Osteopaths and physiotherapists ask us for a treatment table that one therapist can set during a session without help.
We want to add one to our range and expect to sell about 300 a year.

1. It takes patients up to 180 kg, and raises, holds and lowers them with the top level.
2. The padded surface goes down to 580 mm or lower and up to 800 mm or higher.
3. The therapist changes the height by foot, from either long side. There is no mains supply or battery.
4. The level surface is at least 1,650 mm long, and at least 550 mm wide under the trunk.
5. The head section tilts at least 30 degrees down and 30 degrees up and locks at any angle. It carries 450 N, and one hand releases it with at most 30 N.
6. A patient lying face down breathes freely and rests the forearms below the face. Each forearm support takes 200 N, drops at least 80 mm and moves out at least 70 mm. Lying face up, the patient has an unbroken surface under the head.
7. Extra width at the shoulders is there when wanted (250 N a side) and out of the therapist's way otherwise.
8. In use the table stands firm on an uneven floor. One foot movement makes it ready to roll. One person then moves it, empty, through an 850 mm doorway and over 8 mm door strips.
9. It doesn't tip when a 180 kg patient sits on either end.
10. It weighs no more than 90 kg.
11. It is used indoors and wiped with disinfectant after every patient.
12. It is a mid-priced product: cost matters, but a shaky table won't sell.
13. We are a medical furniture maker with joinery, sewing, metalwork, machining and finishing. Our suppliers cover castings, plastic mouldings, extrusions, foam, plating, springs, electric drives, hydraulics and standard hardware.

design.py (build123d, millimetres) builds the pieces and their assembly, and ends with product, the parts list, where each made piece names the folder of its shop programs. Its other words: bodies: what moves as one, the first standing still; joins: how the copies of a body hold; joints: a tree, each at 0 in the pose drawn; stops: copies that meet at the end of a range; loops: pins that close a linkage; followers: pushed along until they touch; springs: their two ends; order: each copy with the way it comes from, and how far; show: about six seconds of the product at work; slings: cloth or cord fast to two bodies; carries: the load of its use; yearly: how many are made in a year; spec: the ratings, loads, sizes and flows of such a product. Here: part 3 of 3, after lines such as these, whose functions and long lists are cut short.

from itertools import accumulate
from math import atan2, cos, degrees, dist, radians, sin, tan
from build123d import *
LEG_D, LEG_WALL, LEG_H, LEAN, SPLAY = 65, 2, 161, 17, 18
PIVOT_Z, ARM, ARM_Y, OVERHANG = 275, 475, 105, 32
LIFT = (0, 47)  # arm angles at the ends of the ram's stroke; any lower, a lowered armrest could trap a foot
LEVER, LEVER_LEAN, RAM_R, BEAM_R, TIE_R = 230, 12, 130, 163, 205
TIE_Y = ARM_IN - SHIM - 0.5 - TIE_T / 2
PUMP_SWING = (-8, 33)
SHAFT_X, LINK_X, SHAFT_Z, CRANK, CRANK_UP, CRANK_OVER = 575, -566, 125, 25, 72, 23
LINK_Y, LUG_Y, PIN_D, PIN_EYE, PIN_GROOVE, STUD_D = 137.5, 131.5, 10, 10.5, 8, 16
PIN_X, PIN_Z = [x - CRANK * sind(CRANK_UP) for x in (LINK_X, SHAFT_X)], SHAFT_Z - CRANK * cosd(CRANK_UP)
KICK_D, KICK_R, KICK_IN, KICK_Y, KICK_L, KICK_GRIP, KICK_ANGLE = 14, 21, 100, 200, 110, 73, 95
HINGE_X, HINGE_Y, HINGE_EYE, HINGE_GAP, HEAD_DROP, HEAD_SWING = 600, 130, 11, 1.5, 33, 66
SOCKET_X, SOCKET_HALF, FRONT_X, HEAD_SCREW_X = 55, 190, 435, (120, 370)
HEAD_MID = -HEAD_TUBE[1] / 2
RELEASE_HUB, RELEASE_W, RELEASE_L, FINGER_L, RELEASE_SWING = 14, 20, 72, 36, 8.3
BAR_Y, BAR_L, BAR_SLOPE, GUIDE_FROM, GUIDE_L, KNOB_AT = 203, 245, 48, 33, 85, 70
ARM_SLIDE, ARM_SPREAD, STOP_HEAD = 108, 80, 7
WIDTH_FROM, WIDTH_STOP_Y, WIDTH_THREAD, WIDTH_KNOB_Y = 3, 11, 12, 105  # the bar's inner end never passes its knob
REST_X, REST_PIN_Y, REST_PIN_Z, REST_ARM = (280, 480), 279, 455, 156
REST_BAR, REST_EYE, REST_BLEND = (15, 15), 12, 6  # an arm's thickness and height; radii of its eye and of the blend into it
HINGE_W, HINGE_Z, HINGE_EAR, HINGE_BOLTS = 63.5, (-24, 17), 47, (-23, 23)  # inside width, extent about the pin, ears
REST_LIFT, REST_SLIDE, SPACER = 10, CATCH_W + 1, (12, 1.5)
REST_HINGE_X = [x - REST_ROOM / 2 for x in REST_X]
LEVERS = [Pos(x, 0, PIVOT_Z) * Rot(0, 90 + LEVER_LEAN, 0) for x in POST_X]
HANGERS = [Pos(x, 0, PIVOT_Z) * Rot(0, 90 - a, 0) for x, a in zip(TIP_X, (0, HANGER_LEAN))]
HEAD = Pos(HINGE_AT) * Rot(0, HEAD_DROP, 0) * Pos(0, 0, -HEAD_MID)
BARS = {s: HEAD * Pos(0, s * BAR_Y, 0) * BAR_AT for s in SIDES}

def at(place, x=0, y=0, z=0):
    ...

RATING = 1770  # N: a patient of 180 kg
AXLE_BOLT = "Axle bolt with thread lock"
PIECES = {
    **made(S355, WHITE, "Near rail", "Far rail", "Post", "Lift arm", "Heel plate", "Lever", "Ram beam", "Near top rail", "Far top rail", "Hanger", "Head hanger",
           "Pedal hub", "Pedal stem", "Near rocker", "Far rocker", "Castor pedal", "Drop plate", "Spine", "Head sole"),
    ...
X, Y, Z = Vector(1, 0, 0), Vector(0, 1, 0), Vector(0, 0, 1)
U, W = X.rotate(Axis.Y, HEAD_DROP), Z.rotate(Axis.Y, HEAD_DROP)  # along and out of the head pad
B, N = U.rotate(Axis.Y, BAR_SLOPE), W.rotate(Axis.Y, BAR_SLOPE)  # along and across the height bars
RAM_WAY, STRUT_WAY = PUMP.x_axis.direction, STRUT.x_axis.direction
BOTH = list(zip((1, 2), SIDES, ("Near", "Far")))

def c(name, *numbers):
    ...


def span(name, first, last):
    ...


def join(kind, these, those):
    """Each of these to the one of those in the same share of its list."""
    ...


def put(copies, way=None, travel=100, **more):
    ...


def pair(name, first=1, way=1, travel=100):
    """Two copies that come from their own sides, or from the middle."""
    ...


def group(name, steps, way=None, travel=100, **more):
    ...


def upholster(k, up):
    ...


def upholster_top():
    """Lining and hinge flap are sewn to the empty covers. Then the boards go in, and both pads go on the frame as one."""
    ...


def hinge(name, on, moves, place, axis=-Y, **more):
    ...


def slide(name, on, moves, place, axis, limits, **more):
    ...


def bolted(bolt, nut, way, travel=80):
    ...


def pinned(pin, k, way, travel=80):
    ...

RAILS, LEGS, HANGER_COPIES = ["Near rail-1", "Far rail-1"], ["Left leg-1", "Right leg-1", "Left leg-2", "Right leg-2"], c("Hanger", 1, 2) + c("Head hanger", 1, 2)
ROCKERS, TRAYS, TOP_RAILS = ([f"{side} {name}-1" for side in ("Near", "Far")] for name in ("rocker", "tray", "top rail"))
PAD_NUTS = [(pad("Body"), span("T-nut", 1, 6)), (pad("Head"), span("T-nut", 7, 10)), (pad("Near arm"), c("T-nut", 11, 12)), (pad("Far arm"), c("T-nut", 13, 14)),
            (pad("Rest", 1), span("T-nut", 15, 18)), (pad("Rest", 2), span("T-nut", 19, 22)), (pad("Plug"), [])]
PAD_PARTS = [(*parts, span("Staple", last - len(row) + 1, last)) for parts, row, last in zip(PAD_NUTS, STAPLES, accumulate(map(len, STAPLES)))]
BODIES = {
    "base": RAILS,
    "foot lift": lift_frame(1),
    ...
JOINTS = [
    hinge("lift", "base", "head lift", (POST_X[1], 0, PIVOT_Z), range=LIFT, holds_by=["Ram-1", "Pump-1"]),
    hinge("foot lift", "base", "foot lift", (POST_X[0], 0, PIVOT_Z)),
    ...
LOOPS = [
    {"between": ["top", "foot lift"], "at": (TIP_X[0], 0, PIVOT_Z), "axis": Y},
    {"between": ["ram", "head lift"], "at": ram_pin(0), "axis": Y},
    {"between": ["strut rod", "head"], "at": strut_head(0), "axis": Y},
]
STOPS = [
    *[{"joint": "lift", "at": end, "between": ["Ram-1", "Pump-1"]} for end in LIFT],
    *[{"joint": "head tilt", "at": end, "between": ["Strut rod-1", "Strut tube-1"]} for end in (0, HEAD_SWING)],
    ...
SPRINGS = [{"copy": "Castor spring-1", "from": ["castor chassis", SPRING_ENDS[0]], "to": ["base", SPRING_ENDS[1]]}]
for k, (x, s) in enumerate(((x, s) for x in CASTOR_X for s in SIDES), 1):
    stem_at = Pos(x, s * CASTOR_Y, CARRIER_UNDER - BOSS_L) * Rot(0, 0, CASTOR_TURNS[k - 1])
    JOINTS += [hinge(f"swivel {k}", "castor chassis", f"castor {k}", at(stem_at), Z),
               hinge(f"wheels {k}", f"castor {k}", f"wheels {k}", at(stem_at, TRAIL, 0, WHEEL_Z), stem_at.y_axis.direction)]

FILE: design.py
for k, s, side in BOTH:
    n, own, tie_y = side.lower(), (2 * k - 1, 2 * k), s * TIE_Y
    BODIES |= {f"{n} tie": c("Tie bar", k), f"{n} link": c("Castor link", k),
               f"{n} bar": [*c("Width bar", k), *c("Height bar", k), *c("Width stop", k), *c("Bar plug", k), *c("Stop screw", k, k + 2)],
               f"{n} armrest": [*c("Guide", k), TRAYS[k - 1], *c("Weld nut", k + 2), *c("Pad screw", 2 * k + 9, 2 * k + 10), *sum(PAD_PARTS[k + 1], [])],
               f"{n} rest": [*c("Rest arm", *own), *c("Rest spacer", k), *span("Rest screw", 4 * k - 3, 4 * k), *sum(PAD_PARTS[k + 3], [])]}
    JOINTS += [
        hinge(f"{n} tie", "head lift", f"{n} tie", at(LEVERS[1], TIE_R, tie_y)),
        hinge(f"{n} link", "base", f"{n} link", (LINK_X, s * LINK_Y, SHAFT_Z)),
        hinge(f"{n} width knob", "head", f"knob {k}", at(HEAD, SOCKET_X, s * WIDTH_KNOB_Y), -W, type="screw", pitch=1.25, range=[0, 8 * 360], comes_out=True),
        slide(f"{n} width", "head", f"{n} bar", at(HEAD, SOCKET_X, s * WIDTH_KNOB_Y, HEAD_MID), Y * s, [0, ARM_SPREAD],
              after={f"{n} width knob": 360}, holds_by=[f"Knob-{k}", f"Width bar-{k}"]),
        hinge(f"{n} height knob", f"{n} armrest", f"knob {k + 2}", at(BARS[s], KNOB_AT), Y * s, type="screw", pitch=1.25, range=[0, 11 * 360], comes_out=True),
        slide(f"{n} height", f"{n} bar", f"{n} armrest", at(BARS[s], KNOB_AT), B, [0, ARM_SLIDE],
              after={f"{n} height knob": 360}, holds_by=[f"Knob-{k + 2}", f"Height bar-{k}"]),
        hinge(f"{n} rest", "top", f"{n} rest", (REST_X[0], s * REST_PIN_Y, REST_PIN_Z), X * -s, type="turn-slide",
              range={"slide": sorted([0, s * REST_SLIDE]), "turn": [-REST_LIFT, 90]}, after={f"{n} rest.turn": -REST_LIFT, f"{n} rest.slide": s * REST_SLIDE}),
    ]
    LOOPS += [{"between": [f"{n} tie", "foot lift"], "at": at(LEVERS[0], TIE_R, tie_y), "axis": Y},
              {"between": [f"{n} link", "castor chassis"], "at": (PIN_X[0], s * LINK_Y, PIN_Z), "axis": Y}]
    STOPS += [{"joint": f"{n} height", "at": end, "between": [f"Guide-{k}", f"Stop screw-{i}"]} for end, i in ((0, k), (ARM_SLIDE, k + 2))]
    STOPS += [{"joint": f"{n} width", "at": end, "between": [f"Width stop-{k}", "Socket tube-1"]} for end in (0, ARM_SPREAD)]
    STOPS += [{"joint": f"{n} rest.turn", "at": 90, "between": [f"Rest arm-{2 * k - 1}", f"{side} catch-1"]}]
    SPRINGS += [{"copy": f"Rest spring-{k}", "from": ["top", (REST_HINGE_X[1] - HINGE_W / 2, s * REST_PIN_Y, REST_PIN_Z)],
                 "to": [f"{n} rest", (REST_X[1] - REST_BAR[0] / 2, s * REST_PIN_Y, REST_PIN_Z)]}]

JOINS = [  # the welds are MIG, made in jigs before coating
    *[j for rail in RAILS for j in join("weld", ["Pump beam-1", *c("End member", 1, 2)], [rail])],
    *join("weld", span("Beam sleeve", 1, 4), c("Pump beam")), *join("weld", c("Post", 1, 3, 2, 4), RAILS), *join("weld", c("Link stud", 1, 2), RAILS), *join("weld", c("Pedal stop", 1, 2), RAILS),
    *join("weld", LEGS, c("End member", 1, 2)), *join("weld", span("Leg cap", 1, 4), LEGS), *join("weld", c("Sole", 1, 2) + c("Head sole", 1, 2), LEGS),
    *join("weld", span("Lift arm", 1, 4), c("Pivot tube", 1, 2)), *join("weld", span("Lift arm", 1, 4), c("Pivot tube", 3, 4)),
    *join("weld", span("Heel plate", 1, 4), span("Lift arm", 1, 4)), *join("weld", span("Heel plate", 1, 4), span("Lever", 1, 4)),
    *join("weld", span("Lever", 1, 4), span("Lift arm", 1, 4)), *join("weld", [*c("Lever", 3, 4), "Ram clevis-1"], c("Ram beam")),

    *join("weld", c("Pedal hub", 1, 2), c("Pedal stem", 1, 2)), *join("weld", ROCKERS, c("Pedal stem", 1, 2)),
    *join("weld", c("Spring eye", 1, 2), ["Spine-1", "Pump beam-1"]),
    *join("weld", c("Castor crank", 1, 2), c("Castor shaft")), *join("weld", c("Drop plate", 1, 2), c("Castor carrier", 1, 2)),
    *join("weld", span("Carrier lug", 1, 4), c("Castor carrier", 1, 2)), *join("weld", span("Castor boss", 1, 4), c("Castor carrier", 1, 2)),
    *[j for rail in TOP_RAILS for j in join("weld", span("Cross member", 1, 3), [rail])], *join("weld", HANGER_COPIES, c("Cross member", 2, 3)),
    *join("weld", c("Spare lug", 1, 2), c("Cross member", 2)), *join("weld", c("Hinge lug", 1, 2) + c("Strut lug", 1, 2), c("Cross member", 3)),
    *join("weld", c("Head side", 1, 2) + c("Head lug", 1, 2) + c("Weld nut", 1, 2), c("Socket tube")),
    *join("weld", c("Head side", 1, 2) + c("Release lug", 1, 2), c("Head front")), *join("weld", ["Release hub-1", "Release handle-1"], c("Release lever")),
    *join("weld", c("Height bar", 1, 2), c("Width bar", 1, 2)), *join("weld", TRAYS, c("Guide", 1, 2)), *join("weld", c("Weld nut", 3, 4), TRAYS),
    *join("weld", c("Near catch", 1, 2) + c("Far catch", 1, 2), span("Rest hinge", 1, 4)), *join("weld", c("Rest spacer", 1, 2), c("Rest arm", 1, 3)),
    *join("snap", span("Vent plug", 1, 4), c("End member", 1, 2)), *join("press", c("Foot cap", 1, 2), c("Foot", 3, 4)),
    *join("press", span("Tube plug", 1, 12), span("Post", 1, 4) + 2 * TOP_RAILS + HANGER_COPIES),  # tube plugs grip by ribs, drawn as a plain shank
    *join("press", span("Lever plug", 1, 4), span("Lever", 1, 4)), *join("press", c("Head plug", 1, 2), c("Head front")),
    *join("press", span("Arm tip plug", 1, 4), span("Lift arm", 1, 4)), *join("press", span("Pin cap", 1, 5), span("Lift pin", 1, 5)), *join("press", c("Hub cap", 1, 2), c("Hub bolt", 1, 2)),
    *join("press", c("Bar plug", 1, 2), c("Height bar", 1, 2)), *join("press", span("Bush", 1, 8), span("Pivot tube", 1, 4)),  # posts and hangers also shut the bushes' flanges in
    *join("press", span("Pump grip", 1, 4), ROCKERS), *join("press", c("Castor grip", 1, 2), c("Castor pedal", 1, 2)),
    *join("press", span("M10 cap", 1, 8), span(AXLE_BOLT, 1, 8)), *join("press", c("M8 cap", 1, 2), c("Spine bolt", 1, 2)),
    *join("snap", span("E-clip", 1, 6), span("Link pin", 1, 4) + c("Link stud", 1, 2)),
    *[j for layers, nuts in PAD_NUTS for j in join("glue", layers[1:], layers[:1]) + join("press", nuts, layers[:1])],  # T-nuts grip by prongs
    *join("sew", ["Face sleeve-1", "Hinge flap-1"], c("Head cover")), *join("sew", c("Hinge flap"), c("Body cover")),
]


def trestle_steps(k, e):
    steps = [put(c("End member", k)), put(c("Left leg", k), -Y * e), put(c("Right leg", k), Y * e),
             put(c("Leg cap", 2 * k - 1, 2 * k), Z, 30), put(c("Sole" if k == 1 else "Head sole", 1, 2), -Z, 30)]
    return group(f"end frame {k}", steps, X * e, 150)


def lift_steps(k):
    a, down = 2 * k - 1, LEVERS[0].x_axis.direction
    beam = group("ram beam", [put(c("Ram beam")), put(c("Ram clevis"), -down)], X, 120) if k == 2 else []
    return [put(c("Lift arm", a)), put(c("Pivot tube", k, k + 2), Y, 120), put(c("Lift arm", a + 1), Y), put(c("Lever", a, a + 1), -Z), put(c("Heel plate", a, a + 1), -X, 20), *beam,
            *pair("Bush", a), *pair("Bush", a + 4), put(c("Arm tip plug", a, a + 1), X, 20), put(c("Lever plug", a, a + 1), down, 20)]


def axle_steps(k):
    return [put(c("Axle", k), -Y, 500), *[step for n in ("Axle washer", AXLE_BOLT, "M10 cap") for step in pair(n, 2 * k - 1, travel=40)]]


def carrier_steps(k, e):
    own = (2 * k - 1, 2 * k)
    steps = [put(c("Castor carrier", k)), put(c("Carrier lug", *own), -X * e, 40), put(c("Castor boss", *own), -Z, 40), put(c("Drop plate", k), -Z, 40)]
    return group(f"carrier {k}", steps, X * e) + bolted(c("Spine bolt", k), c("M8 nut", k + 4), -Y) + [put(c("M8 cap", k), -Y, 20)]


def pedal_steps(k, s):
    steps = [put(c("Pedal stem", k)), put(c("Pedal hub", k), -Y * s), put([ROCKERS[k - 1]], Y * s), put(c("Pump grip", 2 * k - 1, 2 * k), Y * s)]
    return group(f"pump pedal {k}", steps, Y * s) + [put(c("Hub bolt", k), Z, 50), put(c("M6 nut", k), path=[-Z * 8.3, Y * s * 60]), put(c("Hub cap", k), Z, 20)]


def armrest_steps(k, s):
    rest = [put(c("Guide", k)), put([TRAYS[k - 1]], Y * s), put(c("Weld nut", k + 2), Y * s, 20), *upholster(k + 1, W), put(c("Pad screw", 2 * k + 9, 2 * k + 10), -W, 30)]
    steps = [put(c("Width bar", k)), put(c("Height bar", k), U), put(c("Bar plug", k), B, 20), put(c("Stop screw", k), -N, 30),
             *group(f"armrest {k}", rest, B, 350), put(c("Stop screw", k + 2), -N, 30), put(c("Knob", k + 2), Y * s, 40)]
    return group(f"arm {k}", steps, Y * s, 250) + [put(c("Width stop", k), path=[U * 20, Y * s * 70, -W * 50, U * 500]), put(c("Knob", k), -W, 40)]


def rest_steps(k, s, side):
    steps = []
    stopping = group(f"rest arm {k}", [put(c("Rest arm", 2 * k - 1)), put(c("Rest spacer", k), -X, 30)], Z, 50)
    sprung = [put(c("Rest arm", 2 * k), Z, 50), put(c("Rest spring", k), Z, 50)]
    for i, arm in ((2 * k - 1, stopping), (2 * k, sprung)):
        steps += [*group(f"rest hinge {i}", [put(c("Rest hinge", i)), put(c(f"{side} catch", i - 2 * k + 2), -Z, 30)], Y * s),
                  *bolted(c("Hinge screw", 2 * i - 1, 2 * i), c("M6 nut", 2 * i + 3, 2 * i + 4), Y * s),
                  *arm, *pinned(c("Rest pin", i), i + 4, X, 90)]
    return steps + upholster(k + 3, Z) + [put(span("Rest screw", 4 * k - 3, 4 * k), -Z, 50)]


ORDER = [
    put(c("Pump beam")), put(span("Beam sleeve", 1, 4) + c("Spring eye", 2), -Z, 40), put(RAILS[:1], -Y), put(RAILS[1:], Y), put(span("Post", 1, 4), Z), *pair("Link stud", way=-1, travel=30), *pair("Pedal stop"),
    *trestle_steps(1, -1), *trestle_steps(2, 1), put(span("Foot", 1, 4), -Z, 40), put(c("Foot cap", 1, 2), Z, 30), put(span("Tube plug", 1, 4), Z, 20),
    put(c("Vent plug", 1, 2), X.rotate(Axis.Y, LEAN), 20), put(c("Vent plug", 3, 4), -X.rotate(Axis.Y, -LEAN), 20),
    *group("castor shaft", [put(c("Castor shaft")), *pair("Castor crank")], Z),
    *[put(c("Castor pedal", k), Y * s, 250, turn={"at": (SHAFT_X, 0, SHAFT_Z), "axis": -Y, "angle": 60}) for k, s, _ in BOTH], *pair("Castor grip"),
    *bolted(c("Pedal screw", 1, 2), c("M6 nut", 3, 4), X.rotate(Axis.Y, -KICK_ANGLE)), *pair("Castor link", way=-1, travel=30), put(c("E-clip", 5, 6), Z, 50),
    *group("castor chassis", [put(c("Spine")), put(c("Spring eye"), Z, 20), *carrier_steps(1, -1), *carrier_steps(2, 1),
                              *[put([f"Castor {n}-{k}" for n in ("stem", "hood", "wheels")], -Z, 40) for k in range(1, 5)]], -Z, 150),
    *[put(c("Link pin", k, k + 2), path=[-Y * s * 60, -Z * 130]) for k, s, _ in BOTH], put(span("E-clip", 1, 4), Z, 60), put(c("Castor spring"), Y, 40),  # the spring is stretched and hooked in
    *group("pump", [put(["Pump-1", "Ram-1", "Pump shaft-1"]), *pair("Pump bracket"), put(span("Bracket bolt", 1, 4), Z), *pedal_steps(1, -1), *pedal_steps(2, 1)], Z, 250),
    put(span("M8 nut", 1, 4), -Z, 30),
    *group("head lift", lift_steps(2), path=[X * 100, Z * 300]), *axle_steps(2), *group("foot lift", lift_steps(1), Z, 300), *axle_steps(1),
    *[put(c(name, 5), path=[Y * out, -X * 10, Z * 250]) for name, out in (("Lift pin", -58), ("Lift washer", 25), ("M10 nut", 25), ("Pin cap", -20))],
    *pair("Tie washer", 1, -1, 40), *pair("Tie washer", 3, -1, 40), *pair("Tie bar", 1, -1, 40),
    *[step for k in (1, 3) for step in (*pair("Lift pin", k), *pair("Lift washer", k, -1, 30), *pair("M10 nut", k, -1, 30), *pair("Pin cap", k, travel=20))],
    *group("top frame", [put(TOP_RAILS[:1]), put(span("Cross member", 1, 3), Y), put(TOP_RAILS[1:], Y), put(HANGER_COPIES, -Z), put(c("Spare lug", 1, 2), -Z),
                         put(c("Hinge lug", 1, 2), X), put(c("Strut lug", 1, 2), -Z), put(c("Tube plug", 5, 6), -X, 20), put(c("Tube plug", 7, 8), X, 20),
                         put(c("Tube plug", 9, 10), -Z, 20), put(c("Tube plug", 11, 12), HANGERS[1].x_axis.direction, 20)], Z, 150),
    *axle_steps(3), *axle_steps(4),
    *group("head frame", [put(c("Socket tube")), put(c("Weld nut", 1, 2), -W, 20), put(c("Head lug", 1, 2), -U), put(c("Head side", 1, 2), U), put(c("Head front"), U), put(c("Release lug", 1, 2), -W),
                          *group("release", [put(c("Release lever")), put(c("Release hub"), W, 50), put(c("Release handle"), U, 30)], -W),
                          *pair("Head plug", travel=20), *pinned(c("Release pin"), 4, -Y), put(c("Trunnion"), Y, 60),
                          put(["Strut tube-1", "Strut rod-1", "Strut pin-1"], -STRUT_WAY, 60)], U, 150),
    put(c("Hinge washer", 1, 2), Z, 30), *pinned(c("Head pin", 1), 1, -Y, 50), *pinned(c("Head pin", 2), 2, Y, 50), *pinned(c("Anchor pin"), 3, -Y, 50),
    *rest_steps(*BOTH[0]), *rest_steps(*BOTH[1]), *upholster_top(), put(span("Pad screw", 1, 6), -Z, 50),
    put(span("Pad screw", 7, 10), -W, 50), *upholster(6, W), *armrest_steps(1, -1), *armrest_steps(2, 1),
]

product = {
    "name": "Hydraulic treatment table", "yearly": 300, "pieces": PIECES, "bodies": BODIES, "joins": JOINS, "joints": JOINTS,
    "loops": LOOPS, "stops": STOPS, "springs": SPRINGS, "slings": [["Hinge flap-1", "top", "head"]], "order": ORDER,
    "followers": [{"joint": "strut pin", "between": ["Strut pin-1", "Release lever-1"], "toward": 1}],
    "carries": [{"on": ["Body cover-1"], "newtons": RATING}],
    "spec": {"work": [{"drive": "ram", "by": "fluid", "rated": 10000, "out": "lift", "travel": LIFT[1] - LIFT[0], "newtons": RATING * ARM}],  # the moment with level arms; it falls as they rise
             "loads": [{"on": "Head cover-1", "newtons": 450}, {"on": "Rest cover-1", "newtons": 250}, {"on": "Near arm cover-1", "newtons": 200}]},
    "show": [{"move": {"release": RELEASE_SWING}, "seconds": 0.3}, {"move": {"head tilt": HEAD_DROP}, "seconds": 1}, {"move": {"release": 0}, "seconds": 0.2},
             *[step for k in (1, 2, 3) for step in ({"move": {"pump pedal": PUMP_SWING[1], "lift": LIFT[1] * k / 3}, "seconds": 0.6}, {"move": {"pump pedal": 0}, "seconds": 0.3})],
             {"move": {"pump pedal": PUMP_SWING[0]}, "seconds": 0.2}, {"move": {"lift": 0}, "seconds": 1.4}, {"move": {"pump pedal": 0}, "seconds": 0.2}],
}
